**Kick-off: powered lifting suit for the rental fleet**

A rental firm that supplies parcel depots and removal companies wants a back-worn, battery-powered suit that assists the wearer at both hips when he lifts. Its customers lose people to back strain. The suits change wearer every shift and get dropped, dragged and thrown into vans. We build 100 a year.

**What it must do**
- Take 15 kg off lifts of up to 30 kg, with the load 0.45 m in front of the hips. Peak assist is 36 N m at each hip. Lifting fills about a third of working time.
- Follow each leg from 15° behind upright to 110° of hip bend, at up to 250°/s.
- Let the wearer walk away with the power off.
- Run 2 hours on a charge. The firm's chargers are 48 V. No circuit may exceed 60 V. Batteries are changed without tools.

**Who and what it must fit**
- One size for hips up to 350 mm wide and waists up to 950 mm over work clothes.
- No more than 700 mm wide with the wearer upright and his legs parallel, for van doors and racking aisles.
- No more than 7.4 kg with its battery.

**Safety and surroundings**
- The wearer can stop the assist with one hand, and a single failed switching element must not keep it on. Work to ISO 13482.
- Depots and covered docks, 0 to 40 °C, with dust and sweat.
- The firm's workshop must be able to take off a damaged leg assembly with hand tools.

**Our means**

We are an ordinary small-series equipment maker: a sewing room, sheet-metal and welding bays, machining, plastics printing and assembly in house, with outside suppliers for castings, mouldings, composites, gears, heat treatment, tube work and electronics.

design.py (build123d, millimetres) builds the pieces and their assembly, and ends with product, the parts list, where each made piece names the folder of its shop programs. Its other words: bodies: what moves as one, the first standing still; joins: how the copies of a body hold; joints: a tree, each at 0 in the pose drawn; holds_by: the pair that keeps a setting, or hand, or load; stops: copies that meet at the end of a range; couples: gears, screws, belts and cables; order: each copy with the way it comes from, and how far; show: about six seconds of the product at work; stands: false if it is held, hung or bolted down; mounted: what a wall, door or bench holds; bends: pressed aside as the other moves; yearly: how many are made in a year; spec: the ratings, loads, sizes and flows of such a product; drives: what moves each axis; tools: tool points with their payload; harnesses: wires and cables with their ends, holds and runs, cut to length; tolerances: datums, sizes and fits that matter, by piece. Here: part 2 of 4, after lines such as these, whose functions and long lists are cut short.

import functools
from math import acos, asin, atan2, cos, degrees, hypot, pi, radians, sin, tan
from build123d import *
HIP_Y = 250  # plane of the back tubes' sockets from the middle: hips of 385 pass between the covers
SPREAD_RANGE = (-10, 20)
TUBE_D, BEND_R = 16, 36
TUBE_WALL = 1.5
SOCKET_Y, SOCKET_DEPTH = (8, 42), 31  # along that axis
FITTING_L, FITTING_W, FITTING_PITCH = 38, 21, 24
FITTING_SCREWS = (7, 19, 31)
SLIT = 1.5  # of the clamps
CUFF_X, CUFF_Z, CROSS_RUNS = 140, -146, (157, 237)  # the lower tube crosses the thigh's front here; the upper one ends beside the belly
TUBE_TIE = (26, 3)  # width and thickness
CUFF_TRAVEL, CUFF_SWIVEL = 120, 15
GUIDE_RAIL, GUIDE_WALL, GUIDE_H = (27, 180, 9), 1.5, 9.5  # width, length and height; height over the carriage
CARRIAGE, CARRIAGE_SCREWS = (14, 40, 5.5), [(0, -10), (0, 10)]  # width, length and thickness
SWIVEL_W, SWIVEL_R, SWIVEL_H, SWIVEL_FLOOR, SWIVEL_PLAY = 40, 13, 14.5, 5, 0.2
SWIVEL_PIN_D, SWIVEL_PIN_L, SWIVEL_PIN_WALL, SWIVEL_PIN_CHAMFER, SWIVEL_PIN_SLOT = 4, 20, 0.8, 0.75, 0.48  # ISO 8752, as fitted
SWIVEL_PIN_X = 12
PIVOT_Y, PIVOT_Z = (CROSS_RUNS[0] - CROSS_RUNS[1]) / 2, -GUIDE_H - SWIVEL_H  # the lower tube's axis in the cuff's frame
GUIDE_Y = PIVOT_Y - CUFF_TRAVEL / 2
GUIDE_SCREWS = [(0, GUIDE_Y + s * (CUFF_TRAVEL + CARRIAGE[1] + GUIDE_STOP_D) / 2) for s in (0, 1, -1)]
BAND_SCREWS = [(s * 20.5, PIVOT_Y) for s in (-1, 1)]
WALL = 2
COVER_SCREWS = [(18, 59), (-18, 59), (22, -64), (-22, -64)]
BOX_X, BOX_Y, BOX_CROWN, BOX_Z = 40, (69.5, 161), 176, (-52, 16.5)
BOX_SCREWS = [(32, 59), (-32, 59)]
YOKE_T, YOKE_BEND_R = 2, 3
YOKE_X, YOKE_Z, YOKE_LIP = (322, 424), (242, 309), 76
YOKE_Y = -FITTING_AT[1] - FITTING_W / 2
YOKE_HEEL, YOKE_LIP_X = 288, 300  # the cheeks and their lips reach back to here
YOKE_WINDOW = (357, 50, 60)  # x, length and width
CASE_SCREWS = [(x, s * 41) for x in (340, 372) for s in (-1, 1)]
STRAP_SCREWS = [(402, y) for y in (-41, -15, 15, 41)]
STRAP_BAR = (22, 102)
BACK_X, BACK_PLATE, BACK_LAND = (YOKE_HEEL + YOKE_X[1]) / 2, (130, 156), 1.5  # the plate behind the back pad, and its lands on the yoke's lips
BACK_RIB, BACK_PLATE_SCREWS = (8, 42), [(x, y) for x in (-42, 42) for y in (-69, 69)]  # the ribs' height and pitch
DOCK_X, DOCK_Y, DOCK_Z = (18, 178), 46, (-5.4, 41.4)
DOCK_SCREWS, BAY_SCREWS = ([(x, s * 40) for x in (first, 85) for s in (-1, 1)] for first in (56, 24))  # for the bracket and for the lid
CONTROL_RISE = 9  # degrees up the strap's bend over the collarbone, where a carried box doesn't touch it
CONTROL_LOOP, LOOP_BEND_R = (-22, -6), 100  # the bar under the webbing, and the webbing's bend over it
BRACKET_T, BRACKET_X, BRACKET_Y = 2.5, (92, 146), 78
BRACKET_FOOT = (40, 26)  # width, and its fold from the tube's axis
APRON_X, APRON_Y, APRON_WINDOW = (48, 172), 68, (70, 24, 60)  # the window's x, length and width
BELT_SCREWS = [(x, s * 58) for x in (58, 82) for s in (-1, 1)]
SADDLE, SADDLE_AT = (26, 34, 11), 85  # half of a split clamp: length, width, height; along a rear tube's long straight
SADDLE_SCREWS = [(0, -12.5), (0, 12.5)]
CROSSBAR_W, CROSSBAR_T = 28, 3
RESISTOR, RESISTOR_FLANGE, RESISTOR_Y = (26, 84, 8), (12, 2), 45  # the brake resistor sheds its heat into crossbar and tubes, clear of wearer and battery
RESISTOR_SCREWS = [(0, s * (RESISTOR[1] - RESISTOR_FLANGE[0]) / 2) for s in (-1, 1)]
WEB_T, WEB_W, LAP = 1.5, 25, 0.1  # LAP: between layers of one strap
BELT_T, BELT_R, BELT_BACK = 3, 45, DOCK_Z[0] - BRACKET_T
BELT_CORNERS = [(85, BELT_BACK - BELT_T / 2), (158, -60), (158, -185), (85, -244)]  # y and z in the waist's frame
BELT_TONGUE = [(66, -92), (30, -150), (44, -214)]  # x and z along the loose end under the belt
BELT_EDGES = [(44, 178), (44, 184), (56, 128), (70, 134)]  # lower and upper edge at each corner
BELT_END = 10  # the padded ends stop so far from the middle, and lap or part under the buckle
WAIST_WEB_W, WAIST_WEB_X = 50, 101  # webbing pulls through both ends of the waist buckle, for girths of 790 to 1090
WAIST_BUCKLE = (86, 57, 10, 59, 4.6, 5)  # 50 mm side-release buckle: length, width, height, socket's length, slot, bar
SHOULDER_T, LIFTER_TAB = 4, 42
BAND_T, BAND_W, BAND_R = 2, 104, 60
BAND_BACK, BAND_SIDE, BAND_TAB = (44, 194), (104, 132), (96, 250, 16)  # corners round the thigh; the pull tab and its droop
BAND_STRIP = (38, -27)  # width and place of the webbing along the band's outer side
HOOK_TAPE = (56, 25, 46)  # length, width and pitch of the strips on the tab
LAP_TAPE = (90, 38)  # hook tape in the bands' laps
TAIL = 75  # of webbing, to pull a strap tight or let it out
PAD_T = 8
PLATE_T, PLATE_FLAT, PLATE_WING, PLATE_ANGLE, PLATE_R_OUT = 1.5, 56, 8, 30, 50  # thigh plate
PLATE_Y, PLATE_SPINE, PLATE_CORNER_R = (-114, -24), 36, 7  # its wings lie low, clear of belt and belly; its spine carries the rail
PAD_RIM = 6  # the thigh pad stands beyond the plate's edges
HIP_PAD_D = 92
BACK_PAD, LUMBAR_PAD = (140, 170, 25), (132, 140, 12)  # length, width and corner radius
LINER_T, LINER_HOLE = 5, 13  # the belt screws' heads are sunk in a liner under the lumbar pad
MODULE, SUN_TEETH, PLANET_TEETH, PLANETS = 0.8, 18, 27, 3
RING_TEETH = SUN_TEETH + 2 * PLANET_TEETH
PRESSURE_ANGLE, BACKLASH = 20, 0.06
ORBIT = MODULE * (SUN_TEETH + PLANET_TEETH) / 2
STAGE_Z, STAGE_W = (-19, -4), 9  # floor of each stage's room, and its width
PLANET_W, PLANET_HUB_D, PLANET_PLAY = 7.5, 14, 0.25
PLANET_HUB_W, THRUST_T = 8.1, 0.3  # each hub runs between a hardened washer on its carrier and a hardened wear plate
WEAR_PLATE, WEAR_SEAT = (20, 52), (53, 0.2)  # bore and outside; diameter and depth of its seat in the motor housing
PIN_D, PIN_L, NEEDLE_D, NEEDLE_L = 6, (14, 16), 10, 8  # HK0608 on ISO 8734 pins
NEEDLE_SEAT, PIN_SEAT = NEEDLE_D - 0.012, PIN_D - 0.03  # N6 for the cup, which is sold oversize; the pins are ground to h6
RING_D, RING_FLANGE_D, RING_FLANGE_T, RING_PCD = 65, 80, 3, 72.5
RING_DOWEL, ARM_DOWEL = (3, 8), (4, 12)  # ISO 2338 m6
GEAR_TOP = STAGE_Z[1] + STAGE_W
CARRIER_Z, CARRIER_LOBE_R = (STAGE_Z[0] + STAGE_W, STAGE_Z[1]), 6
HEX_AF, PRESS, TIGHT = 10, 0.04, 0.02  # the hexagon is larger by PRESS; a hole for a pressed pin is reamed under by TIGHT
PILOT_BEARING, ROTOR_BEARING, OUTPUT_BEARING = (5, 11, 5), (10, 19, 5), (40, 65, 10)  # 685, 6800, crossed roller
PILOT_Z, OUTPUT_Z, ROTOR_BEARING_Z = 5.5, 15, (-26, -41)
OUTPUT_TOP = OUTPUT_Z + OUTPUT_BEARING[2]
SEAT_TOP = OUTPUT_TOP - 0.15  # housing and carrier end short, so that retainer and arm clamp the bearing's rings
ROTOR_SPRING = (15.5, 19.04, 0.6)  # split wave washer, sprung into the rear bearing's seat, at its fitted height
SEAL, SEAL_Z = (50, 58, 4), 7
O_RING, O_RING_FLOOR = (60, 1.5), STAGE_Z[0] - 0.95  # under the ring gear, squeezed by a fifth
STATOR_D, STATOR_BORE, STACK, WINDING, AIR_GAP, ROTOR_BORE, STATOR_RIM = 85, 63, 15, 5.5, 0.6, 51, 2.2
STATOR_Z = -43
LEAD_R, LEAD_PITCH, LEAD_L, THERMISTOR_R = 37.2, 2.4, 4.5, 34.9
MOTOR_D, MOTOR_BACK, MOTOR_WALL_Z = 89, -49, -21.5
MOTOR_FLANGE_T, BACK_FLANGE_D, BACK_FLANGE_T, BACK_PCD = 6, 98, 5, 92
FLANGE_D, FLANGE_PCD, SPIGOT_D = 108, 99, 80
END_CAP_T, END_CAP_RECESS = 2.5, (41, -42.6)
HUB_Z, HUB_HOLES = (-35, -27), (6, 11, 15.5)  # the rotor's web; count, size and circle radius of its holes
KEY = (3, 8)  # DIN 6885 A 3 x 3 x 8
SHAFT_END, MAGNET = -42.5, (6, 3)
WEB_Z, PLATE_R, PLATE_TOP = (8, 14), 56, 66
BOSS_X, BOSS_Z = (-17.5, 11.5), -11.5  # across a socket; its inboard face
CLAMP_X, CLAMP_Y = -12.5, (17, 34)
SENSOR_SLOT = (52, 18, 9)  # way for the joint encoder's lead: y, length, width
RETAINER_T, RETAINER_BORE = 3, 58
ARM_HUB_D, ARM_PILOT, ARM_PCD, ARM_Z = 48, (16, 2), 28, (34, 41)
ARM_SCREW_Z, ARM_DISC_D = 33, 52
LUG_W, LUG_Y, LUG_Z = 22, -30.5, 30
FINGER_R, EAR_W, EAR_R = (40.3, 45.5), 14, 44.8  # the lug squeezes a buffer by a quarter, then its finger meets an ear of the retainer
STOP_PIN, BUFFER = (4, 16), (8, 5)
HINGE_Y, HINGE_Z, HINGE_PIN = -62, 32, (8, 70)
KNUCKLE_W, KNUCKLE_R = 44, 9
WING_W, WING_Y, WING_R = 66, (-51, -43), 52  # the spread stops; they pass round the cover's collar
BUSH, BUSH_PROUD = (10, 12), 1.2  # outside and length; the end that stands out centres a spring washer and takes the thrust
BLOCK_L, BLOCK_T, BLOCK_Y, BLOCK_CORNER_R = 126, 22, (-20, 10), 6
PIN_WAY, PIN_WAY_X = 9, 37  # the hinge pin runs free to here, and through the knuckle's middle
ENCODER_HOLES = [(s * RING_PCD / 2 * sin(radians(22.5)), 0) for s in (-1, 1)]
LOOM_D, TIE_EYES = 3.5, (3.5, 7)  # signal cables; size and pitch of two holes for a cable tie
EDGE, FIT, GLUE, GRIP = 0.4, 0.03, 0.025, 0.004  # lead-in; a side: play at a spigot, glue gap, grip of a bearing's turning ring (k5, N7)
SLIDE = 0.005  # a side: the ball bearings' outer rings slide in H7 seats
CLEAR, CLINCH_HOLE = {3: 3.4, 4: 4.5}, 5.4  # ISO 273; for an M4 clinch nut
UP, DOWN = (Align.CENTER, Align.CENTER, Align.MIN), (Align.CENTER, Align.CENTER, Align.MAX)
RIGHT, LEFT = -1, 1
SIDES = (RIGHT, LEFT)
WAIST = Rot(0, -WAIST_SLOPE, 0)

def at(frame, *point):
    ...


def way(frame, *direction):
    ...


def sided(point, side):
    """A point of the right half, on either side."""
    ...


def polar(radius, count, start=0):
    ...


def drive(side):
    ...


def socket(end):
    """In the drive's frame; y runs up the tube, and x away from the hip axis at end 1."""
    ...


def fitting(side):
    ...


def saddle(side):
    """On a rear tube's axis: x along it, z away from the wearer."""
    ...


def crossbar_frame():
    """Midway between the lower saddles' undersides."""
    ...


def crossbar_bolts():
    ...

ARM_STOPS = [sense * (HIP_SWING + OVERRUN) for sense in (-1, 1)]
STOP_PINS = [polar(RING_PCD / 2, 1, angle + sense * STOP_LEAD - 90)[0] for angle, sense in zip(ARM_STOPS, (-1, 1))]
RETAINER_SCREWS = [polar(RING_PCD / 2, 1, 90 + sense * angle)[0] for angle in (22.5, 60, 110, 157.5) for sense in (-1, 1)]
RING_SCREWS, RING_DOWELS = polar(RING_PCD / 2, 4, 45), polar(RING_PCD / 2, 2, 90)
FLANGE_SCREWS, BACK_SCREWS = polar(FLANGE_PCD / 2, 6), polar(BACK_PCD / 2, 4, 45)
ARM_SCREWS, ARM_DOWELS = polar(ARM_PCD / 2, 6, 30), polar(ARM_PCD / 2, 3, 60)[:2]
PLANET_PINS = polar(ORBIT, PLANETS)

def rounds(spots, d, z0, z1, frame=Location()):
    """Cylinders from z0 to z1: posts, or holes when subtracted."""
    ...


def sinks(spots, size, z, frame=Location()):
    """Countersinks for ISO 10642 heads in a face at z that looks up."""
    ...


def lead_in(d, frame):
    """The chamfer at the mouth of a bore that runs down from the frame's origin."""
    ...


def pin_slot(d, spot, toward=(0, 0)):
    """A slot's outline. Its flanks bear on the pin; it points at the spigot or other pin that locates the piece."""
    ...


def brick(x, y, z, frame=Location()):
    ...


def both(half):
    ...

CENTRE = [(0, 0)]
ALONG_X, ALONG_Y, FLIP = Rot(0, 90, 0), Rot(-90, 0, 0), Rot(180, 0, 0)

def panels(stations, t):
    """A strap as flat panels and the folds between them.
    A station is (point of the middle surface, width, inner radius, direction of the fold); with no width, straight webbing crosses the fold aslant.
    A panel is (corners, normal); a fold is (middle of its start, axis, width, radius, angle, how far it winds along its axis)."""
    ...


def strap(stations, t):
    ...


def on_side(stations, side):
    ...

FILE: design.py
X, Y, Z = Vector(1, 0, 0), Vector(0, 1, 0), Vector(0, 0, 1)
STRAP_ROOT_Z = YOKE_Z[1] - YOKE_T - SHOULDER_T / 2
SHOULDER_PATH = [((386, -27, STRAP_ROOT_Z), 48, 0), ((432, -27, STRAP_ROOT_Z), 48, 12), ((478, -72, 258), 70, 60), ((534, -94, 196), 74, 150),
                 ((558, -102, 112), 68, 160), ((534, -98, 6), 60, 30), ((468, -98, -32), 54, 0)]  # middle, width and radius


def shoulder_stations(side):
    return on_side([(*station, Y) for station in SHOULDER_PATH], side)


def on_shoulder(panel, share, lift=WEB_T / 2):
    """A frame over the right shoulder strap's outer face: x along it, z away from the wearer."""
    a, b = (Vector(SHOULDER_PATH[k][0]) for k in (panel, panel + 1))
    normal = (b - a).cross(Y).normalized()
    return Plane(a + (b - a) * share + normal * (SHOULDER_T / 2 + lift), x_dir=Y.cross(normal), z_dir=normal).location


BELT_SIDE = -BELT_CORNERS[1][0] - BELT_T / 2  # the belt's outer face on the right
LOCK_FRAME, LIFTER_LOCK = on_shoulder(5, 0.86, 0), on_shoulder(1, 0.42, 0) * Pos(0, -22, 0) * Rot(0, 0, -135)
COLLAR_BEND = SHOULDER_PATH[4][2] + SHOULDER_T
COLLAR_END = Plane(sided(panels(shoulder_stations(RIGHT), SHOULDER_T)[0][4][0][0], 0), x_dir=way(on_shoulder(4, 0), X), z_dir=way(on_shoulder(4, 0), Z)).location
CONTROL = COLLAR_END * Pos(0, -LOCK_FRAME.position.Y, SHOULDER_T / 2 - COLLAR_BEND) * Rot(0, -CONTROL_RISE, 0) * Pos(0, 0, COLLAR_BEND)


def sided_frame(frame, side):
    return Plane(sided(frame.position, side), x_dir=sided(way(frame, X), side), z_dir=sided(way(frame, Z), side)).location


STRAP_TIES = [sided_frame(on_shoulder(panel, share, LOOM_D / 2 + 0.1) * Pos(0, 22, 0), LEFT) for panel, share in ((3, 0.46), (2, 0.2))]


def over_fold(corner, before, after, gap):
    """The corner of a layer that lies so far outside two panels with these normals."""
    return Vector(corner) + (before + after) * (gap / (1 + before.dot(after)))


def through_lock(frame):
    """Stations from the tail's side, round a ladder lock's middle bar, and out under the tail."""
    return [(at(frame, x, 0, z), WEB_W, WEB_T, way(frame, Y)) for x, z in ((6.5, 2.35), (6.5, 8.5), (-3, 8.5), (-3, WEB_T / 2))]


def round_anchor(frame, end):
    """Stations of webbing that loops round a ladder lock's rear bar and is sewn back on itself."""
    return [(at(frame, x, 0, z), WEB_W, WEB_T, way(frame, Y)) for x, z in ((-10.75, WEB_T / 2), (-10.75, 7), (-17.5, 7), (-23, 2.35), (end, 2.35))]


def shoulder_webbing_stations(side):
    """Sewn down the front of a shoulder strap to its ladder lock; the left one passes through the control box's loop."""
    normal = lambda panel: way(on_shoulder(panel, 0), Z)
    radii = {4: COLLAR_BEND if side == RIGHT else LOOP_BEND_R, 5: SHOULDER_PATH[5][2] + SHOULDER_T}
    path = [(on_shoulder(3, 0.42).position, 0), *((over_fold(SHOULDER_PATH[k][0], normal(k - 1), normal(k), (SHOULDER_T + WEB_T) / 2), r) for k, r in radii.items())]
    return on_side([*(((p.X, LOCK_FRAME.position.Y, p.Z), WEB_W, radius, Y) for p, radius in path), *round_anchor(LOCK_FRAME, -50)], side)


def lifter_tab_stations():
    """In its ladder lock's frame."""
    return [((-LIFTER_TAB, 0, WEB_T / 2), WEB_W, 0, Y), *round_anchor(Location(), -LIFTER_TAB)]


def straight_on(lock, lead, points, face, length, radius):
    """Stations of straight webbing from a ladder lock through points, and then so far along a plane whose normal is face.
    Each fold lies at equal angles to the runs on its two sides."""
    path, normal, run, stations = [at(lock, lead, 0, WEB_T / 2), *map(Vector, points)], way(lock, Z), way(lock, X), []
    for k, point in enumerate(path):
        last = k + 1 == len(path)
        fold = normal.cross(face if last else (path[k + 1] - point).normalized() - run)
        fold = (fold * fold.cross(normal).dot(run)).normalized()
        onward = face if last else (path[k + 1] - point).cross(fold).normalized()
        normal, run = onward, fold * fold.dot(run) + fold.cross(onward) * fold.cross(normal).dot(run)
        stations.append((point, None, radius, fold))
    return [*stations, (path[-1] + run * length, None, 0, normal.cross(run))]


def side_strap_stations(side):
    """From its loose tail, through the ladder lock, and with a quarter twist under the arm to the belt."""
    tail = [((536, -98, -180), WEB_W, 0, Y), ((497, -98, -112), WEB_W, 60, Y), (at(LOCK_FRAME, 19.5, 0, 2.35), WEB_W, WEB_T, Y)]
    twist = [(388, -110, -42), (344, -129, -11), (298, BELT_SIDE - WEB_T / 2, -17)]
    return on_side([*tail, *through_lock(LOCK_FRAME), *straight_on(LOCK_FRAME, 41, twist, -Y, 142, 12)], side)


def on_belt(panel, x, share, lift=0):
    """A point for webbing on the outer face of one of the belt's right panels, and that face's normal."""
    a, b = (Vector(x, -y, z) for y, z in BELT_CORNERS[panel:panel + 2])
    normal = (b - a).cross(X).normalized()
    return at(WAIST, a + (b - a) * share + normal * ((BELT_T + WEB_T) / 2 + lift)), way(WAIST, normal)


def lifter_stations(side):
    """From its tail, through the ladder lock on top of the shoulder, and down behind the arm to the belt's rear quarter."""
    knee, face = on_belt(0, 435, 0.38)
    tail = [(at(LIFTER_LOCK, x, 0, z), WEB_W, radius, way(LIFTER_LOCK, Y)) for x, z, radius in ((60, -40, 0), (32, 2.35, 11))]
    return on_side([*tail, *through_lock(LIFTER_LOCK), *straight_on(LIFTER_LOCK, 30, [knee], face, 295, 10)], side)


def belt_stations():
    """Round the waist; its padded ends stop just short of each other under the buckle."""
    corners = [(*corner, *edges) for corner, edges in zip(BELT_CORNERS, BELT_EDGES)] + [(BELT_END, BELT_CORNERS[3][1], *BELT_EDGES[3])]
    half = [(((low + high) / 2, -y, z), high - low, BELT_R, X) for y, z, low, high in corners]
    return half[::-1] + on_side(half, LEFT)


WAIST_FRONT = Plane((WAIST_WEB_X, 0, BELT_CORNERS[3][1] - (BELT_T + WEB_T) / 2), x_dir=-Y, z_dir=-Z).location  # x to the right, z out from the webbing's middle
WAIST_SLOTS = [WAIST_BUCKLE[0] / 2 + WAIST_BUCKLE[4] / 2 - k * sum(WAIST_BUCKLE[4:]) for k in (2, 1)]  # from the buckle's middle


def waist_strap_stations():
    """Sewn on the belt's front quarter; through one end of the waist buckle, and back over itself as a tail."""
    local, back, high = (WAIST * WAIST_FRONT).inverse(), WEB_T + LAP, WAIST_BUCKLE[2]

    def round_corner(share, lift, level, radius):
        end, corner = (at(local, on_belt(2, WAIST_WEB_X, part, lift)[0]) for part in (share, 1))
        return [(end, 0), (end + (corner - end) * ((level - end.Z) / (corner.Z - end.Z)), radius)]

    sewn, tail = round_corner(0.26, 0, 0, BELT_R + BELT_T), round_corner(0.3, 2 * back, back, 30)
    wrap = [((WAIST_SLOTS[k], 0, z), WEB_T) for k, z in ((0, 0), (0, high), (1, high), (1, back))]
    return [(point, WAIST_WEB_W, radius, Y) for point, radius in (*sewn, *wrap, *tail[::-1])]


BUCKLE = (49, 31, 8, 31, 3.5, 3.2)  # 25 mm side-release buckle: length, width, height, socket's length, slot, bar
BUCKLE_SLOTS = (BUCKLE[5] + BUCKLE[4] / 2 - BUCKLE[3], BUCKLE[0] - BUCKLE[3] - BUCKLE[5] - BUCKLE[4] / 2)
BUCKLE_WEB = 0.25  # middle of the webbing over a buckle's underside
HIP_STRAP_RISE, HIP_STRAP_TURN, HIP_BUCKLE_AT = 80, (139, -29), (108, -197, -132)  # up the tube; x and z where it turns inward


def round_bar(frame):
    """Stations of webbing that comes in under a socket's end, rises through the slot and is sewn back on itself."""
    x, back, high = BUCKLE_SLOTS[0], BUCKLE_WEB + WEB_T + LAP, BUCKLE[2] - BUCKLE_WEB
    return [(at(frame, a, 0, b), WEB_W, WEB_T, way(frame, Y)) for a, b in ((x, BUCKLE_WEB), (x, high), (x - 8, high), (x - 15, back), (x - 27, back))]


def through_plug(frame):
    """Stations of webbing that rises through a plug's inner slot, goes down through the outer one, and ends in a tail that the end bar jams."""
    outer, back, high = BUCKLE_SLOTS[1], BUCKLE_WEB + WEB_T + LAP, BUCKLE[2] + BUCKLE_WEB
    inner = outer - sum(BUCKLE[4:])
    return [(at(frame, a, 0, b), WEB_W, WEB_T, way(frame, Y)) for a, b in ((inner, BUCKLE_WEB), (inner, high), (outer, high), (outer, back), (outer + TAIL, back))]


def hip_buckle(side):
    turn = sided(at(WAIST, HIP_BUCKLE_AT[0], TUBE_D / 2 + WEB_T / 2 - HIP_Y, HIP_STRAP_TURN[1]), side)
    middle = sided(at(WAIST, HIP_BUCKLE_AT), side)
    return Plane(middle, x_dir=middle - turn, z_dir=(middle - turn).cross(way(WAIST, -side, 0, 0))).location * Pos(0, 0, -BUCKLE_WEB)


def hip_strap_stations(side):
    """Looped round the front back tube, and on to the buckle."""
    seat, r = drive(RIGHT) * socket(1) * Pos(0, HIP_STRAP_RISE, 0), TUBE_D / 2 + WEB_T / 2
    loop = [(at(seat, x, y, z), WEB_W, radius, way(seat, 0, 1, 0)) for x, y, z, radius in
            ((24, -8, WEB_T + LAP - r, 0), (15, -3, WEB_T + LAP - r, 3), (6, 0, r, 6), (-r, 0, r, 7), (-r, 0, -r, 7))]
    turn = (at(WAIST, HIP_STRAP_TURN[0], r - HIP_Y, HIP_STRAP_TURN[1]), WEB_W, 20, way(WAIST, 1, 0, 0))
    return on_side([*loop, turn, *round_bar(hip_buckle(RIGHT))], side)


def belt_strap_stations(side):
    """From the belt's front quarter, where it is sewn through the waist strap, back to the buckle."""
    root, normal = on_belt(2, HIP_BUCKLE_AT[0], 0.75, WEB_T)
    frame, across = hip_buckle(RIGHT), way(WAIST, 1, 0, 0)
    start, run = at(WAIST, HIP_BUCKLE_AT), way(frame, 1, 0, 0)
    meet = start + run * ((root - start).dot(normal) / run.dot(normal))
    return on_side([(root, WEB_W, 0, across), (meet, WEB_W, 20, across), *through_plug(frame)], side)


CHEST_ROOT = on_shoulder(5, 0.36, 2.5 * WEB_T + LAP)
CHEST_BUCKLE = Pos(0, -CHEST_ROOT.position.Y, 0) * CHEST_ROOT * Rot(0, 0, 90) * Pos(-sum(BUCKLE_SLOTS) / 2, 0, -BUCKLE_WEB)


def chest_strap_stations(side):
    """In the buckle's frame: the right half holds the socket, and the left half sets the length."""
    root = sum(BUCKLE_SLOTS) / 2 + side * (WEB_W / 2 - CHEST_ROOT.position.Y)
    return [((root, 0, BUCKLE_WEB), WEB_W, 0, Y), *(round_bar if side == RIGHT else through_plug)(Location())]


def wings(depth, t, length, span):
    """A flat middle with a rolled wing at each side; its outer face lies depth behind the thigh plate's."""
    middle, a = depth + t / 2, radians(PLATE_ANGLE)
    setback = (PLATE_R_OUT - middle) * tan(a / 2)
    half = [(PLATE_FLAT / 2 + setback + reach * cos(a), middle + reach * sin(a)) for reach in (0, setback + length)]
    return [((u, sum(span) / 2, v), span[1] - span[0], PLATE_R_OUT - depth - t, Y) for u, v in [(-u, v) for u, v in half[::-1]] + half]


def thigh_plate_stations():
    return wings(0, PLATE_T, PLATE_WING, PLATE_Y)


def thigh_pad_stations():
    return wings(PLATE_T, PAD_T, PLATE_WING + PAD_RIM, (PLATE_Y[0] - PAD_RIM, GUIDE_Y + GUIDE_RAIL[1] / 2 + PAD_RIM))


def thigh_band_stations(side):
    """It lies round the plate and closes behind the thigh on hook-and-loop tape; its end stands off as a pull tab."""
    inner, a, b, outer = (p for p, *_ in wings(-BAND_T, BAND_T, 52, both(BAND_W / 2)))
    (back, depth), (wide, mid), (tab, reach, droop) = BAND_BACK, BAND_SIDE, BAND_TAB
    over = depth + BAND_T + WEB_T
    path = [((-18, 0, depth), 0), ((back, 0, depth), BAND_R), ((wide, 22, mid), BAND_R), ((outer[0], 12, outer[2]), BAND_R), (b, PLATE_R_OUT), (a, PLATE_R_OUT),
            (inner, BAND_R), ((-wide, 0, mid), BAND_R), ((-back, 0, over), BAND_R), ((back - 8, 10, over), 20), ((tab, -droop, reach), 0)]
    return [((-side * u, y, v), BAND_W, radius, Y) for (u, y, v), radius in path]


def shield(stations, t, depth, rim):
    """Two wings with round corners, and a spine along the rail."""
    with BuildPart() as blank:
        add(strap(stations, t))
        corners = blank.edges().filter_by(lambda edge: abs(edge.length - t) < 0.01).sort_by(Axis.X)
        fillet([*corners[:2], *corners[-2:]], PLATE_CORNER_R + rim)
        with BuildSketch(Plane.XY.offset(depth)):
            with Locations((0, GUIDE_Y)):
                RectangleRounded(PLATE_SPINE + 2 * rim, GUIDE_RAIL[1] + 2 * rim, PLATE_CORNER_R + rim)
        extrude(amount=t)
    return blank.part


def make_thigh_plate():
    with BuildPart() as plate:
        add(shield(thigh_plate_stations(), PLATE_T, 0, 0))
        add(rounds(GUIDE_SCREWS + BAND_SCREWS, CLINCH_HOLE, 0, PLATE_T), mode=Mode.SUBTRACT)
    return plate.part


def make_thigh_pad():
    with BuildPart() as pad:
        add(shield(thigh_pad_stations(), PAD_T, PLATE_T, PAD_RIM))
        add(rounds(GUIDE_SCREWS + BAND_SCREWS, 8.5, 0, PLATE_T + PAD_T), mode=Mode.SUBTRACT)
    return pad.part


TIE_SCREWS = [(0, y) for y in both(-PIVOT_Y)]


def make_tube_tie():
    with BuildPart() as tie:
        with BuildSketch():
            SlotCenterToCenter(CROSS_RUNS[1] - CROSS_RUNS[0], TUBE_TIE[0], rotation=90)
        extrude(amount=TUBE_TIE[1])
        add(rounds(TIE_SCREWS, CLINCH_HOLE, 0, TUBE_TIE[1]), mode=Mode.SUBTRACT)
    return tie.part


def make_cuff_swivel():
    """It turns on the lower tube, whose axis is x, and stands on the carriage; the tube's pin holds it sideways and ends its swing."""
    pin, spots = SWIVEL_PIN_D, CARRIAGE_SCREWS
    with BuildPart() as swivel:
        with BuildSketch(Plane.YZ):
            Circle(SWIVEL_R)
            half = [(SWIVEL_R - 1, -SWIVEL_FLOOR), (CARRIAGE[1] / 2, SWIVEL_H - WALL), (CARRIAGE[1] / 2, SWIVEL_H)]
            Polygon(*half, *[(-y, z) for y, z in half[::-1]], align=None)
            Circle(TUBE_D / 2 + SWIVEL_PLAY, mode=Mode.SUBTRACT)
        extrude(amount=SWIVEL_W / 2, both=True)
        chamfer(swivel.edges().filter_by(Plane.YZ), 1)
        add(rounds(spots, CLEAR[4], 0, SWIVEL_H) + rounds(spots, 9.2, -SWIVEL_R, SWIVEL_H - SWIVEL_FLOOR) + sinks(spots, 4, SWIVEL_FLOOR - SWIVEL_H, FLIP), mode=Mode.SUBTRACT)
        with BuildSketch(Plane.YZ.offset(SWIVEL_PIN_X)):
            root = pin / 2 / cos(radians(CUFF_SWIVEL))
            mouth = root + SWIVEL_H * tan(radians(CUFF_SWIVEL))
            Polygon((root, 0), (-root, 0), (-mouth, -SWIVEL_H), (mouth, -SWIVEL_H), align=None)
        extrude(amount=pin / 2 + SWIVEL_PLAY, both=True, mode=Mode.SUBTRACT)
    return swivel.part


def thigh_band(side):
    with BuildPart() as band:
        add(strap(thigh_band_stations(side), BAND_T))
        with BuildSketch():  # a notch for the rail
            with Locations((0, GUIDE_Y)):
                RectangleRounded(GUIDE_RAIL[0] + 1, GUIDE_RAIL[1] + 3, 1.5)
        extrude(amount=-BAND_T, mode=Mode.SUBTRACT)
        add(rounds(BAND_SCREWS, CLEAR[4], -BAND_T, 0), mode=Mode.SUBTRACT)
    return band.part


def make_right_thigh_band():
    return thigh_band(RIGHT)


def make_left_thigh_band():
    return thigh_band(LEFT)


def band_strip_stations(side):
    """Sewn along a thigh band's outer side, between the plate and the lap."""
    (width, drop), stations = BAND_STRIP, thigh_band_stations(side)
    flats, gap = panels(stations, BAND_T)[0][:4], -side * (BAND_T + WEB_T) / 2
    (rear, before), (front, after) = flats[1], flats[3]
    folds = [(over_fold(stations[k][0], flats[k - 1][1], flats[k][1], gap), BAND_R + BAND_T, flats[k][0][0] - flats[k][0][1]) for k in (2, 3)]
    path = [((rear[0] + rear[1]) / 2 + before * gap, 0, rear[0] - rear[1]), *folds, (sum(front, Vector()) / 4 + after * gap, 0, front[0] - front[1])]
    return [(point + across.normalized() * drop, width, radius, across) for point, radius, across in path]


def make_right_band_strip():
    return strap(band_strip_stations(RIGHT), WEB_T)


def make_left_band_strip():
    return strap(band_strip_stations(LEFT), WEB_T)


def hook_tapes(side):
    """On the inner face of the band's pull tab."""
    corners, normal = panels(thigh_band_stations(side), BAND_T)[0][-1]
    middle, inward = sum(corners, Vector()) / 4, normal * (-1 if normal.Z > 0 else 1)
    return [Plane(middle + Y * y + inward * (BAND_T / 2), x_dir=corners[2] - corners[1], z_dir=inward).location for y in both(HOOK_TAPE[2] / 2)]


def make_hook_tape():
    return flat_pad(*HOOK_TAPE[:2], 3, WEB_T)


def make_lap_hook_tape():
    return flat_pad(*LAP_TAPE, 3, WEB_T)


def make_waist_strap():
    return strap(waist_strap_stations(), WEB_T)


def make_belt_tongue():
    with BuildPart() as tongue:
        with BuildSketch():
            with BuildLine(mode=Mode.PRIVATE) as middle:
                ThreePointArc(*BELT_TONGUE)
            SlotArc(middle.edge(), WEB_W)
        extrude(amount=WEB_T, dir=Z)
    return tongue.part


def make_waist_belt():
    with BuildPart() as belt:
        add(strap(belt_stations(), BELT_T))
        add(rounds(BELT_SCREWS, CLEAR[4], BELT_BACK - BELT_T, BELT_BACK), mode=Mode.SUBTRACT)
        add(rounds(DOCK_SCREWS, 8, BELT_BACK - BELT_T, BELT_BACK), mode=Mode.SUBTRACT)  # a key reaches the dock's screws
    return belt.part


def make_right_shoulder_strap():
    return shoulder_strap(RIGHT)


def make_left_shoulder_strap():
    return shoulder_strap(LEFT)


def shoulder_strap(side):
    with BuildPart() as band:
        add(strap(shoulder_stations(side), SHOULDER_T))
        add(rounds(STRAP_SCREWS, CLEAR[4], STRAP_ROOT_Z - SHOULDER_T, YOKE_Z[1]), mode=Mode.SUBTRACT)
        for tie in STRAP_TIES * (side == LEFT):  # eyes for the control cable's ties
            add(rounds([(0, y) for y in both(TIE_EYES[1] / 2)], TIE_EYES[0], -LOOM_D - SHOULDER_T, 0, tie), mode=Mode.SUBTRACT)
    return band.part


def make_right_side_strap():
    return strap(side_strap_stations(RIGHT), WEB_T)


def make_left_side_strap():
    return strap(side_strap_stations(LEFT), WEB_T)


def make_right_lifter_strap():
    return strap(lifter_stations(RIGHT), WEB_T)


def make_left_lifter_strap():
    return strap(lifter_stations(LEFT), WEB_T)


def make_right_hip_strap():
    return strap(hip_strap_stations(RIGHT), WEB_T)


def make_left_hip_strap():
    return strap(hip_strap_stations(LEFT), WEB_T)


def make_right_belt_strap():
    return strap(belt_strap_stations(RIGHT), WEB_T)


def make_left_belt_strap():
    return strap(belt_strap_stations(LEFT), WEB_T)


def make_right_chest_strap():
    return strap(chest_strap_stations(RIGHT), WEB_T)


def make_left_chest_strap():
    return strap(chest_strap_stations(LEFT), WEB_T)


def make_right_shoulder_webbing():
    return strap(shoulder_webbing_stations(RIGHT), WEB_T)


def make_left_shoulder_webbing():
    return strap(shoulder_webbing_stations(LEFT), WEB_T)


def make_lifter_tab():
    return strap(lifter_tab_stations(), WEB_T)


def flat_pad(length, width, radius, t=PAD_T):
    with BuildPart() as pad:
        with BuildSketch():
            RectangleRounded(length, width, radius)
        extrude(amount=t)
    return pad.part


def make_back_pad():
    return flat_pad(*BACK_PAD)


def make_lumbar_pad():
    return flat_pad(*LUMBAR_PAD)


def make_lumbar_liner():
    with BuildPart() as liner:
        add(flat_pad(*LUMBAR_PAD, LINER_T))
        add(rounds([(x - sum(APRON_X) / 2, y) for x, y in BELT_SCREWS], LINER_HOLE, 0, LINER_T), mode=Mode.SUBTRACT)
    return liner.part


def make_hip_pad():
    with BuildPart() as pad:
        Cylinder(HIP_PAD_D / 2, PAD_T, align=UP)
    return pad.part

# ---- Yoke, crossbar and lumbar bracket
def fitting_screw_spots():
    """x and z, in the suit's frame."""
    return [(p.X, p.Z) for p in (at(fitting(RIGHT), x, 0, -FITTING_PITCH / 2) for x in FITTING_SCREWS)]


def cheek_outline():
    """Side view of the yoke."""
    bend = YOKE_BEND_R + YOKE_T
    (rear, front), (low, top) = YOKE_X, YOKE_Z
    return [(front, low), (front, top), (rear, top), (rear, top - bend), (YOKE_HEEL, top - 24), (YOKE_HEEL, low + 16), (YOKE_LIP_X, low + bend), (YOKE_LIP_X, low)]


def yoke_stations():
    low, top, y = YOKE_Z[0] + YOKE_T / 2, YOKE_Z[1] - YOKE_T / 2, YOKE_Y - YOKE_T / 2
    return [((YOKE_X[0], u, v), 2 * YOKE_X[0], YOKE_BEND_R, X) for u, v in ((-YOKE_LIP, low), (-y, low), (-y, top), (y, top), (y, low), (YOKE_LIP, low))]


def make_yoke():
    top = YOKE_Z[1] - YOKE_T / 2
    with BuildPart() as yoke:
        add(strap(yoke_stations(), YOKE_T))
        with BuildSketch(Plane.XZ):
            Polygon(*cheek_outline(), align=None)
            with Locations(*fitting_screw_spots()):
                Circle(CLINCH_HOLE / 2, mode=Mode.SUBTRACT)
        extrude(amount=YOKE_LIP, both=True, mode=Mode.INTERSECT)
        add(rounds(STRAP_SCREWS, CLINCH_HOLE, top - YOKE_T, YOKE_Z[1]) + rounds(CASE_SCREWS, CLEAR[3], top - YOKE_T, YOKE_Z[1]), mode=Mode.SUBTRACT)
        with BuildSketch(Plane.XY.offset(top)):
            with Locations((YOKE_WINDOW[0], 0)):
                RectangleRounded(*YOKE_WINDOW[1:], 8)
        extrude(amount=YOKE_T, both=True, mode=Mode.SUBTRACT)
        add(rounds(BACK_PLATE_SCREWS, CLINCH_HOLE, 0, YOKE_T, Pos(BACK_X, 0, YOKE_Z[0])), mode=Mode.SUBTRACT)
    return yoke.part


def make_back_plate():
    """It closes the yoke behind the back pad; three ribs span from lip to lip."""
    (height, pitch), span = BACK_RIB, YOKE_Y - YOKE_T - 1
    with BuildPart() as plate:
        add(flat_pad(*BACK_PLATE, BACK_PAD[2] - 7, WALL + BACK_LAND))
        add(brick(both(BACK_PLATE[0]), both(span), (WALL, height)), mode=Mode.SUBTRACT)
        with Locations((0, 0, WALL)), GridLocations(pitch, 0, 3, 1):
            Box(WALL, 2 * span, height, align=UP)
        add(rounds(BACK_PLATE_SCREWS, CLEAR[4], 0, height) + sinks(BACK_PLATE_SCREWS, 4, 0, FLIP), mode=Mode.SUBTRACT)
    return plate.part


def make_tube_fitting():
    with BuildPart() as block:
        with BuildSketch(Plane.YZ):
            with Locations((0, -FITTING_PITCH / 2)):
                SlotCenterToCenter(FITTING_PITCH, FITTING_W, rotation=90)
            Rectangle(SLIT, FITTING_PITCH + FITTING_W, align=(Align.CENTER, Align.MAX), mode=Mode.SUBTRACT)
            with Locations((0, 0), (0, -FITTING_PITCH)):
                Circle(TUBE_D / 2, mode=Mode.SUBTRACT)
        extrude(amount=FITTING_L)
        add([lead_in(TUBE_D, Pos(0, 0, z) * Rot(0, -90, 0)) for z in (0, -FITTING_PITCH)], mode=Mode.SUBTRACT)
        add(rounds([(x, FITTING_PITCH / 2) for x in FITTING_SCREWS], CLEAR[4], *both(FITTING_W), ALONG_Y), mode=Mode.SUBTRACT)
    return block.part


def make_tube_saddle():
    length, width, height = SADDLE
    with BuildPart() as half:
        add(brick(both(length / 2), both(width / 2), (SLIT / 2, height)))
        add(rounds(CENTRE, TUBE_D, *both(length), ALONG_X), mode=Mode.SUBTRACT)
        chamfer(half.edges().filter_by(Axis.X).filter_by(lambda e: abs(e.center().Y) > 1), EDGE)
        add(rounds(SADDLE_SCREWS, CLEAR[4], 0, height), mode=Mode.SUBTRACT)
    return half.part


def make_crossbar():
    ends = [at(crossbar_frame().inverse() * saddle(s), s * x, s * (SADDLE[1] / 2 + 2), 0) for s in SIDES for x in both(CROSSBAR_W / 2)]
    with BuildPart() as bar:
        with BuildSketch():
            Polygon(*[(x * CROSSBAR_W / 2, p.Y) for x, p in zip((1, -1, -1, 1), ends)][::-1], align=None)
            fillet(vertices(), 5)
        extrude(amount=-CROSSBAR_T)
        add(rounds(crossbar_bolts(), CLEAR[4], -CROSSBAR_T, 0) + rounds(RESISTOR_SCREWS, CLINCH_HOLE, -CROSSBAR_T, 0, Pos(0, RESISTOR_Y)), mode=Mode.SUBTRACT)
    return bar.part


FOOT_Z = -CROSSBAR_T - BRACKET_T  # the underside of the bracket's feet, in the crossbar's frame


def bracket_stations():
    """In the waist's frame. Both folds of a leg point to where the planes of web and feet meet."""
    foot, web = WAIST.inverse() * saddle(RIGHT) * Pos(0, 0, FOOT_Z + BRACKET_T / 2 - SADDLE[2]), Vector(sum(BRACKET_X) / 2, -BRACKET_Y, DOCK_Z[0] - BRACKET_T / 2)
    knee, normal = at(foot, 0, BRACKET_FOOT[1], 0), way(foot, 0, 0, 1)
    fold = web + X * ((knee - web).dot(normal) / normal.X) - knee
    half = [(at(foot, 0, -SADDLE[1] / 2 - 4, 0), BRACKET_FOOT[0], YOKE_BEND_R, fold), (knee, BRACKET_FOOT[0], YOKE_BEND_R, fold), (web, BRACKET_X[1] - BRACKET_X[0], YOKE_BEND_R, X)]
    return half + on_side(half, LEFT)[::-1]


def make_lumbar_bracket():
    with BuildPart() as bracket:
        add(strap(bracket_stations(), BRACKET_T))
        with BuildSketch(Plane.XY.offset(BELT_BACK)):  # the apron carries dock, belt and lumbar pad
            with Locations((sum(APRON_X) / 2, 0)):
                RectangleRounded(APRON_X[1] - APRON_X[0], 2 * APRON_Y, 9)
            with Locations((APRON_WINDOW[0], 0)):
                RectangleRounded(*APRON_WINDOW[1:], 8, mode=Mode.SUBTRACT)
        extrude(amount=BRACKET_T)
        add(rounds(DOCK_SCREWS, CLEAR[3], BELT_BACK, DOCK_Z[0]) + rounds(BELT_SCREWS, CLINCH_HOLE, BELT_BACK, DOCK_Z[0]), mode=Mode.SUBTRACT)
        add(rounds(crossbar_bolts(), CLINCH_HOLE, FOOT_Z - 1, 0, WAIST.inverse() * crossbar_frame()), mode=Mode.SUBTRACT)
    return bracket.part


def make_strap_bar():
    with BuildPart() as bar:
        with BuildSketch():
            RectangleRounded(*STRAP_BAR, 5)
        extrude(amount=YOKE_T)
        add(rounds([(0, y) for _, y in STRAP_SCREWS], CLEAR[4], 0, YOKE_T), mode=Mode.SUBTRACT)
    return bar.part


# ---- Turned pieces of the drive, in the drive's frame. A profile's points are (radius, z) or (radius, z, chamfer)
def chamfered(profile):
    points = []
    for k, (r, z, *edge) in enumerate(profile):
        here = Vector(r, z)
        near = [here + (Vector(*profile[(k + step) % len(profile)][:2]) - here).normalized() * edge[0] for step in (-1, 1)] if edge else [here]
        points += [(p.X, p.Y) for p in near]
    return points


def turned(profile):
    with BuildPart(mode=Mode.PRIVATE) as blank:
        with BuildSketch(Plane.XZ):
            Polygon(*chamfered(profile), align=None)
        revolve(axis=Axis.Z)
    return blank.part


def ring_profile(bore, outside, width, edge=0.2):
    return [(bore / 2, 0, edge), (outside / 2, 0, edge), (outside / 2, width, edge), (bore / 2, width, edge)]


def gear_outline(teeth, z, internal=False):
    """Involute teeth, one of them on +x; for the ring, the room that its teeth leave."""
    pitch, angle = MODULE * teeth / 2, radians(PRESSURE_ANGLE)
    base = pitch * cos(angle)
    root, tip, thin = (pitch - MODULE, pitch + 1.25 * MODULE, -BACKLASH) if internal else (pitch - 1.25 * MODULE, pitch + MODULE, BACKLASH)
    foot = max(base, root)

    def flank(tooth, hand, r):
        roll = acos(base / max(r, base))
        half = (pi * MODULE / 2 - thin) / (2 * pitch) + tan(angle) - angle - tan(roll) + roll
        return polar(r, 1, 360 * tooth / teeth + hand * degrees(half))[0]

    edges, heights = [], (foot, (foot + pitch + tip) / 3, tip)
    for k in range(teeth):
        edges += [Edge.make_three_point_arc(*(flank(k, hand, r) for r in heights)) for hand in (-1, 1)]
        edges += [Edge.make_line(flank(k, hand, root), flank(k, hand, foot)) for hand in (-1, 1) if foot > root]
        edges += [Edge.make_line(flank(k, -1, tip), flank(k, 1, tip)), Edge.make_line(flank(k, 1, root), flank(k + 1, -1, root))]
    return Pos(0, 0, z) * Face(Wire.combine(edges)[0])


SHAFT_R, SEAT_R, SHOULDER_BORE_R = ROTOR_BEARING[0] / 2, ROTOR_BEARING[1] / 2 + SLIDE, 8.5
FRONT_SEAT, REAR_SEAT = ((z, z + ROTOR_BEARING[2]) for z in ROTOR_BEARING_Z)
WINDING_ROOM_R, MOTOR_BOSS_R = STATOR_D / 2 - 1.2, 12.5
LEAD_HOLE, LEAD_WINDOW = 8, (11, -9)  # through the wall; size and z of the way out
WEAR_FLOOR = STAGE_Z[0] - WEAR_SEAT[1]
MOTOR_HOUSING = [
    (SHOULDER_BORE_R, WEAR_FLOOR, EDGE), (WEAR_SEAT[0] / 2, WEAR_FLOOR), (WEAR_SEAT[0] / 2, STAGE_Z[0]),
    (STATOR_D / 2, STAGE_Z[0]), (STATOR_D / 2, GEAR_TOP, EDGE), (FLANGE_D / 2, GEAR_TOP, EDGE),
    (FLANGE_D / 2, GEAR_TOP - MOTOR_FLANGE_T), (MOTOR_D / 2, GEAR_TOP - MOTOR_FLANGE_T), (MOTOR_D / 2, MOTOR_BACK + BACK_FLANGE_T),
    (BACK_FLANGE_D / 2, MOTOR_BACK + BACK_FLANGE_T), (BACK_FLANGE_D / 2, MOTOR_BACK, EDGE), (STATOR_D / 2 + GLUE, MOTOR_BACK, EDGE),
    (STATOR_D / 2 + GLUE, STATOR_Z + STACK), (WINDING_ROOM_R, STATOR_Z + STACK), (WINDING_ROOM_R, FRONT_SEAT[0]),
    (SEAT_R, FRONT_SEAT[0], EDGE), (SEAT_R, FRONT_SEAT[1]), (SHOULDER_BORE_R, FRONT_SEAT[1])]
END_CAP_BACK, END_CAP_SPIGOT = MOTOR_BACK - END_CAP_T, MOTOR_BACK + 1
END_CAP = [
    (SHOULDER_BORE_R, END_CAP_RECESS[1]), (END_CAP_RECESS[0] / 2, END_CAP_RECESS[1]), (END_CAP_RECESS[0] / 2, END_CAP_BACK, 1.5),
    (BACK_FLANGE_D / 2, END_CAP_BACK, EDGE), (BACK_FLANGE_D / 2, MOTOR_BACK), (STATOR_D / 2 + GLUE - FIT, MOTOR_BACK), (STATOR_D / 2 + GLUE - FIT, END_CAP_SPIGOT, 0.3),
    (WINDING_ROOM_R, END_CAP_SPIGOT), (WINDING_ROOM_R, END_CAP_BACK + WALL), (END_CAP_RECESS[0] / 2 + WALL, END_CAP_BACK + WALL),  # hollow behind the windings
    (END_CAP_RECESS[0] / 2 + WALL, REAR_SEAT[1], EDGE), (SEAT_R, REAR_SEAT[1], EDGE),
    (SEAT_R, REAR_SEAT[0] - ROTOR_SPRING[2]), (SHOULDER_BORE_R, REAR_SEAT[0] - ROTOR_SPRING[2])]
MAGNETS_Z, RIM_R = (STATOR_Z - 2, STATOR_Z + STACK + 2), ROTOR_BORE / 2
ROTOR_HUB = [
    (SHAFT_R - TIGHT / 2, HUB_Z[0], EDGE), (RIM_R - WALL, HUB_Z[0]), (RIM_R - WALL, MAGNETS_Z[0]), (RIM_R - 0.015, MAGNETS_Z[0], EDGE), (RIM_R - 0.015, MAGNETS_Z[1]),
    (RIM_R + WALL, MAGNETS_Z[1]), (RIM_R + WALL, MAGNETS_Z[1] + 1.5), (RIM_R - WALL, MAGNETS_Z[1] + 1.5), (RIM_R - WALL, HUB_Z[1]), (SHAFT_R - TIGHT / 2, HUB_Z[1], EDGE)]
BEARING_HOUSING = [
    (SEAL[1] / 2, GEAR_TOP, EDGE), (RING_FLANGE_D / 2, GEAR_TOP), (RING_FLANGE_D / 2, GEAR_TOP - 2, EDGE), (STATOR_D / 2 - FIT, GEAR_TOP - 2, EDGE),
    (STATOR_D / 2 - FIT, GEAR_TOP), (FLANGE_D / 2, GEAR_TOP, EDGE), (FLANGE_D / 2, WEB_Z[0]), (SPIGOT_D / 2 - FIT, WEB_Z[0]), (SPIGOT_D / 2 - FIT, SEAT_TOP, EDGE),
    (OUTPUT_BEARING[1] / 2, SEAT_TOP, EDGE), (OUTPUT_BEARING[1] / 2, OUTPUT_Z), (SEAL[1] / 2 - 1, OUTPUT_Z), (SEAL[1] / 2 - 1, SEAL_Z + SEAL[2]), (SEAL[1] / 2, SEAL_Z + SEAL[2])]
PILOT_TOP = PILOT_Z + PILOT_BEARING[2]
PILOT_R, PILOT_SEAT_R = (PILOT_BEARING[0] + GRIP) / 2, PILOT_BEARING[1] / 2 + SLIDE  # the 685 is pressed onto the second sun (k5) and slides into the output carrier
OUTPUT_CARRIER = [
    (0, PILOT_TOP + 1.5), (4.5, PILOT_TOP + 1.5), (4.5, PILOT_TOP), (PILOT_SEAT_R, PILOT_TOP), (PILOT_SEAT_R, GEAR_TOP, EDGE), (SEAL[0] / 2, GEAR_TOP, EDGE),
    (SEAL[0] / 2, OUTPUT_Z, 1), (OUTPUT_BEARING[0] / 2 + GRIP, OUTPUT_Z), (OUTPUT_BEARING[0] / 2 + GRIP, SEAT_TOP, EDGE), (ARM_PILOT[0] / 2 - FIT, SEAT_TOP),
    (ARM_PILOT[0] / 2 - FIT, OUTPUT_TOP + ARM_PILOT[1], EDGE), (0, OUTPUT_TOP + ARM_PILOT[1])]
RING_TIP_R, RING_LOW = MODULE * (RING_TEETH / 2 - 1), STAGE_Z[0] + PLANET_PLAY
RING_BLANK = [
    (RING_TIP_R, RING_LOW), (RING_D / 2, RING_LOW, EDGE), (RING_D / 2, GEAR_TOP - RING_FLANGE_T), (RING_FLANGE_D / 2 - FIT, GEAR_TOP - RING_FLANGE_T),
    (RING_FLANGE_D / 2 - FIT, GEAR_TOP, EDGE), (RING_TIP_R, GEAR_TOP)]
SUN_Z = ((STAGE_Z[0] + 0.2, CARRIER_Z[0] - 0.3), (STAGE_Z[1], GEAR_TOP - 0.3))  # the teeth of each sun
SUN_COLLAR_R, PILOT_COLLAR_R, MAGNET_SEAT = 6, 3.3, SHAFT_END + 1
JOURNAL_R = SHAFT_R + GRIP
KEYSEAT, KEYWAY = 1.8, 1.4  # depths to DIN 6885
PIN_Z = [z + THRUST_T + 0.3 for z in STAGE_Z]
PIN_HOLE = PIN_Z[1] + PIN_L[1] + 1.2 - GEAR_TOP
TAPPED_M3, TAPPED_M4, DOWEL_HOLE, ARM_SLOT = 9.5, 11, 8, 7  # depths


def make_motor_housing():
    with BuildPart() as housing:
        add(turned(MOTOR_HOUSING))
        with BuildSketch(Plane.XY.offset(FRONT_SEAT[0])):  # room for the windings
            Circle(WINDING_ROOM_R)
            Circle(MOTOR_BOSS_R, mode=Mode.SUBTRACT)
        extrude(amount=MOTOR_WALL_Z - FRONT_SEAT[0], mode=Mode.SUBTRACT)
        with BuildSketch(Plane.XY.offset(O_RING_FLOOR)):
            Circle((STATOR_D - 1) / 2)
            Circle(O_RING[0] / 2, mode=Mode.SUBTRACT)
        extrude(amount=STAGE_Z[0] - O_RING_FLOOR, mode=Mode.SUBTRACT)
        add(rounds(FLANGE_SCREWS, 4, GEAR_TOP - MOTOR_FLANGE_T, GEAR_TOP) + rounds(BACK_SCREWS, 3, MOTOR_BACK, MOTOR_BACK + BACK_FLANGE_T), mode=Mode.SUBTRACT)
        add(rounds([(0, LEAD_R)], LEAD_HOLE, MOTOR_WALL_Z, STAGE_Z[0]), mode=Mode.SUBTRACT)
        add(rounds([(0, -LEAD_WINDOW[1])], LEAD_WINDOW[0], LEAD_R, FLANGE_D / 2, ALONG_Y), mode=Mode.SUBTRACT)
    return housing.part


def make_motor_end_cap():
    with BuildPart() as cap:
        add(turned(END_CAP))
        add(rounds(BACK_SCREWS, CLEAR[3], END_CAP_BACK, MOTOR_BACK) + rounds(ENCODER_HOLES, 3, END_CAP_RECESS[1], REAR_SEAT[1]), mode=Mode.SUBTRACT)
    return cap.part


def make_rotor_hub():
    count, size, radius = HUB_HOLES
    with BuildPart() as hub:
        add(turned(ROTOR_HUB))
        add(rounds(polar(radius, count, 30), size, *HUB_Z), mode=Mode.SUBTRACT)
        add(brick((0, SHAFT_R + KEYWAY), both(KEY[0] / 2), HUB_Z), mode=Mode.SUBTRACT)
    return hub.part


def make_sun_shaft():
    low, top = SUN_Z[0]
    with BuildPart() as shaft:
        add(turned([(0, SHAFT_END), (JOURNAL_R, SHAFT_END, EDGE), (JOURNAL_R, FRONT_SEAT[1]), (SUN_COLLAR_R, FRONT_SEAT[1]), (SUN_COLLAR_R, low), (0, low)]))
        extrude(gear_outline(SUN_TEETH, low), top - low, dir=Z)
        add(rounds(CENTRE, MAGNET[0] + 0.1, SHAFT_END, MAGNET_SEAT), mode=Mode.SUBTRACT)
        with BuildSketch(Plane.YZ.offset(SHAFT_R - KEYSEAT)):
            with Locations((0, sum(HUB_Z) / 2)):
                SlotOverall(KEY[1], KEY[0], rotation=90)
        extrude(amount=KEY[0], mode=Mode.SUBTRACT)
    return shaft.part


def make_second_sun():
    low, top = SUN_Z[1]
    with BuildPart() as sun:
        extrude(gear_outline(SUN_TEETH, low), top - low, dir=Z)
        add(turned([(0, top), (PILOT_COLLAR_R, top), (PILOT_COLLAR_R, PILOT_Z), (PILOT_R, PILOT_Z), (PILOT_R, PILOT_TOP, EDGE), (0, PILOT_TOP)]))
        with BuildSketch(Plane.XY.offset(low)):
            RegularPolygon((HEX_AF + PRESS) / 2, 6, major_radius=False)
        extrude(amount=CARRIER_Z[0] - low)
    return sun.part


def make_first_carrier():
    with BuildPart() as carrier:
        with BuildSketch(Plane.XY.offset(CARRIER_Z[0])):
            RegularPolygon(ORBIT, PLANETS)
            offset(amount=CARRIER_LOBE_R)
            RegularPolygon(HEX_AF / 2, 6, major_radius=False, mode=Mode.SUBTRACT)
        extrude(amount=CARRIER_Z[1] - CARRIER_Z[0])
        add(rounds(PLANET_PINS, PIN_SEAT, *CARRIER_Z), mode=Mode.SUBTRACT)
    return carrier.part


def make_planet():
    hub = PLANET_HUB_W / 2
    with BuildPart() as planet:
        extrude(gear_outline(PLANET_TEETH, -PLANET_W / 2), PLANET_W, dir=Z)
        add(rounds(CENTRE, PLANET_HUB_D, -hub, hub))
        add(rounds(CENTRE, NEEDLE_SEAT, -hub, hub), mode=Mode.SUBTRACT)
        chamfer(planet.edges().filter_by(GeomType.CIRCLE).filter_by(lambda e: e.is_closed and e.radius < PLANET_HUB_D / 2 - 1), 0.3)
    return planet.part


def make_shim(bore, outside):
    with BuildPart() as shim:
        with BuildSketch():
            Circle(outside / 2)
            Circle(bore / 2, mode=Mode.SUBTRACT)
        extrude(amount=THRUST_T)
    return shim.part


def make_wear_plate():
    return make_shim(*WEAR_PLATE)


def make_ring_gear():
    with BuildPart() as ring:
        add(turned([(0, RING_LOW), *RING_BLANK[1:-1], (0, GEAR_TOP)]))
        extrude(gear_outline(RING_TEETH, RING_LOW, internal=True), GEAR_TOP - RING_LOW, dir=Z, mode=Mode.SUBTRACT)
        add(rounds(RING_SCREWS, CLEAR[3], 0, GEAR_TOP), mode=Mode.SUBTRACT)
        for dowel in RING_DOWELS:  # the flange's rim centres the ring; the dowels take its torque
            extrude(pin_slot(RING_DOWEL[0], dowel), GEAR_TOP, dir=Z, mode=Mode.SUBTRACT)
    return ring.part


def make_bearing_housing():
    with BuildPart() as housing:
        add(turned(BEARING_HOUSING))
        add(rounds(RETAINER_SCREWS, 3, OUTPUT_TOP - TAPPED_M3, OUTPUT_TOP) + rounds(STOP_PINS, STOP_PIN[0] - TIGHT, OUTPUT_Z, OUTPUT_TOP), mode=Mode.SUBTRACT)
        add(rounds(RING_SCREWS, 3, GEAR_TOP, GEAR_TOP + TAPPED_M3) + rounds(RING_DOWELS, RING_DOWEL[0] - TIGHT, GEAR_TOP, GEAR_TOP + DOWEL_HOLE), mode=Mode.SUBTRACT)
        add(rounds(FLANGE_SCREWS, CLEAR[4], GEAR_TOP, WEB_Z[0]), mode=Mode.SUBTRACT)
    return housing.part


def make_bearing_retainer():
    with BuildPart() as ring:
        with BuildSketch():
            for angle, sense in zip(ARM_STOPS, (-1, 1)):
                with Locations(Rot(0, 0, angle) * Pos(sense * (LUG_W + EAR_W) / 2, 0)):
                    Rectangle(EAR_W, EAR_R, align=(Align.CENTER, Align.MAX))
            Circle(SPIGOT_D / 2 - 0.25)
            Circle(EAR_R, mode=Mode.INTERSECT)
            Circle(RETAINER_BORE / 2, mode=Mode.SUBTRACT)
        extrude(amount=RETAINER_T)
        add(rounds(RETAINER_SCREWS, CLEAR[3], 0, RETAINER_T) + rounds(STOP_PINS[:1], STOP_PIN[0], 0, RETAINER_T), mode=Mode.SUBTRACT)
        extrude(pin_slot(STOP_PIN[0], STOP_PINS[1], STOP_PINS[0]), RETAINER_T, dir=Z, mode=Mode.SUBTRACT)
    return ring.part


def make_output_carrier():
    with BuildPart() as carrier:
        add(turned(OUTPUT_CARRIER))
        add(rounds(PLANET_PINS, PIN_SEAT, GEAR_TOP, GEAR_TOP + PIN_HOLE), mode=Mode.SUBTRACT)
        add(rounds(ARM_SCREWS, 4, OUTPUT_TOP - TAPPED_M4, OUTPUT_TOP) + rounds(ARM_DOWELS, ARM_DOWEL[0] - TIGHT, OUTPUT_TOP - DOWEL_HOLE, OUTPUT_TOP), mode=Mode.SUBTRACT)
    return carrier.part


# ---- Milled pieces
def boss_outline(end):
    return [tuple(at(socket(end), end * BOSS_X[i], SOCKET_Y[j], 0))[:2] for i, j in ((0, 0), (1, 0), (1, 1), (0, 1))]


def hip_plate_outline():
    _, heel, toe, mouth = boss_outline(1)
    touch = polar(PLATE_R, 1, degrees(atan2(heel[1], heel[0]) - acos(PLATE_R / Vector(heel).length)))[0]
    half = [touch, heel, toe, mouth, (BOX_X - 3, PLATE_TOP)]
    with BuildSketch(mode=Mode.PRIVATE) as outline:
        with BuildLine():
            Polyline(*half, *[(-x, y) for x, y in half[::-1]])
            ThreePointArc((-touch[0], touch[1]), (0, -PLATE_R), touch)
        make_face()
        fillet(outline.vertices().filter_by_position(Axis.Y, mouth[1] - 0.1, mouth[1] + 0.1), 10)
    return outline.sketch.face()


def make_hip_plate():
    slot_y, slot_l, slot_w = SENSOR_SLOT
    with BuildPart() as plate:
        extrude(Pos(0, 0, WEB_Z[0]) * hip_plate_outline(), WEB_Z[1] - WEB_Z[0], dir=Z)
        for end in (-1, 1):
            seat, clamps = socket(end), [(end * CLAMP_X, y) for y in CLAMP_Y]
            add(brick([end * x for x in BOSS_X], SOCKET_Y, (BOSS_Z, WEB_Z[0]), seat))
            add(rounds(CENTRE, TUBE_D, SOCKET_Y[1] - SOCKET_DEPTH, SOCKET_Y[1], seat * ALONG_Y), mode=Mode.SUBTRACT)
            add([*rounds(CENTRE, TUBE_D - 2 * TUBE_WALL, *SOCKET_Y, seat * ALONG_Y), lead_in(TUBE_D, seat * Pos(0, SOCKET_Y[1]) * ALONG_Y)], mode=Mode.SUBTRACT)
            add(brick((end * BOSS_X[0], 0), SOCKET_Y, both(SLIT / 2), seat), mode=Mode.SUBTRACT)
            add(rounds(clamps, CLEAR[4], BOSS_Z, 0, seat) + rounds(clamps, 4, SLIT / 4, WEB_Z[1], seat), mode=Mode.SUBTRACT)
        add(rounds(CENTRE, SPIGOT_D, *WEB_Z), mode=Mode.SUBTRACT)
        chamfer(plate.edges().filter_by(GeomType.CIRCLE).filter_by(lambda e: abs(e.radius - SPIGOT_D / 2) < 0.01).sort_by(Axis.Z)[0], EDGE)
        add(rounds(FLANGE_SCREWS, CLEAR[4], *WEB_Z) + sinks(FLANGE_SCREWS, 4, WEB_Z[1]), mode=Mode.SUBTRACT)
        add(rounds(COVER_SCREWS[:2], CLEAR[3], *WEB_Z) + rounds(BOX_SCREWS, 4, *WEB_Z), mode=Mode.SUBTRACT)
        with BuildSketch(Plane.XY.offset(WEB_Z[0])):
            with Locations((0, slot_y)):
                SlotOverall(slot_l, slot_w, rotation=90)
        extrude(amount=WEB_Z[1] - WEB_Z[0], mode=Mode.SUBTRACT)
    return plate.part


def arm_outline():
    with BuildSketch(mode=Mode.PRIVATE) as outline:
        Circle(ARM_DISC_D / 2)
        Rectangle(KNUCKLE_W, KNUCKLE_R - HINGE_Y, align=(Align.CENTER, Align.MAX))
        with Locations((0, WING_Y[0])):
            Rectangle(WING_W, WING_Y[1] - WING_Y[0], align=(Align.CENTER, Align.MIN))
        fillet(outline.vertices().filter_by_position(Axis.Y, -ARM_DISC_D / 2, -1), 10)
        fillet([v for v in outline.vertices() if abs(v.Y - WING_Y[1]) < 0.01 and abs(v.X) < WING_W / 2 - 1], 6.5)
    return outline.sketch.face()


def make_output_arm():
    hinge, web, low = Pos(0, HINGE_Y, HINGE_Z), ARM_Z[0], HINGE_Z - KNUCKLE_R
    with BuildPart() as lever:
        extrude(Pos(0, 0, low) * arm_outline(), ARM_Z[1] - low, dir=Z)
        add(rounds(CENTRE, 2 * WING_R, low, web), mode=Mode.SUBTRACT)
        add(turned([(ARM_PILOT[0] / 2, OUTPUT_TOP, EDGE), (ARM_HUB_D / 2, OUTPUT_TOP, EDGE), (ARM_HUB_D / 2, web), (0, web), (0, PILOT_FLOOR), (ARM_PILOT[0] / 2, PILOT_FLOOR)]))
        lug = turned([(0, LUG_Z), (FINGER_R[0], LUG_Z), (FINGER_R[0], OUTPUT_TOP), (FINGER_R[1], OUTPUT_TOP), (FINGER_R[1], web), (0, web)])
        add(lug & brick(both(LUG_W / 2), (HINGE_Y, LUG_Y), (low, web)))
        for limit in SPREAD_RANGE:  # flat faces on the wings meet the block's cheeks, 8 mm or more beside the pin; the nose clears its fork
            swung = hinge * Rot(-limit, 0, 0)
            block = brick(both(BLOCK_L / 2), BLOCK_Y, both(BLOCK_T), swung)
            add(block - brick(both(KNUCKLE_W / 2), (-KNUCKLE_R, BLOCK_Y[1]), both(BLOCK_T), swung), mode=Mode.SUBTRACT)
        add(rounds(CENTRE, PIN_WAY, *both(KNUCKLE_W), hinge * ALONG_X), mode=Mode.SUBTRACT)
        for end in (-1, 1):
            mouth = hinge * Pos(end * KNUCKLE_W / 2, 0, 0) * Rot(0, 90 * end, 0)
            add([*rounds(CENTRE, BUSH[0], BUSH_PROUD - BUSH[1], 0, mouth), lead_in(BUSH[0], mouth)], mode=Mode.SUBTRACT)
        add(rounds(ARM_SCREWS, CLEAR[4], OUTPUT_TOP, ARM_SCREW_Z) + rounds(ARM_SCREWS, 8, ARM_SCREW_Z, ARM_Z[1]), mode=Mode.SUBTRACT)
        add(rounds(CENTRE, 4, OUTPUT_TOP, ARM_Z[1]), mode=Mode.SUBTRACT)
        for dowel in ARM_DOWELS:  # the pilot centres the arm; the dowels clock it and back up the screws
            extrude(Pos(0, 0, OUTPUT_TOP) * pin_slot(ARM_DOWEL[0], dowel), ARM_SLOT, dir=Z, mode=Mode.SUBTRACT)
    return lever.part


PILOT_FLOOR = OUTPUT_TOP + ARM_PILOT[1] + 0.5
PIN_FLOOR = -HINGE_PIN[1] / 2 - 1
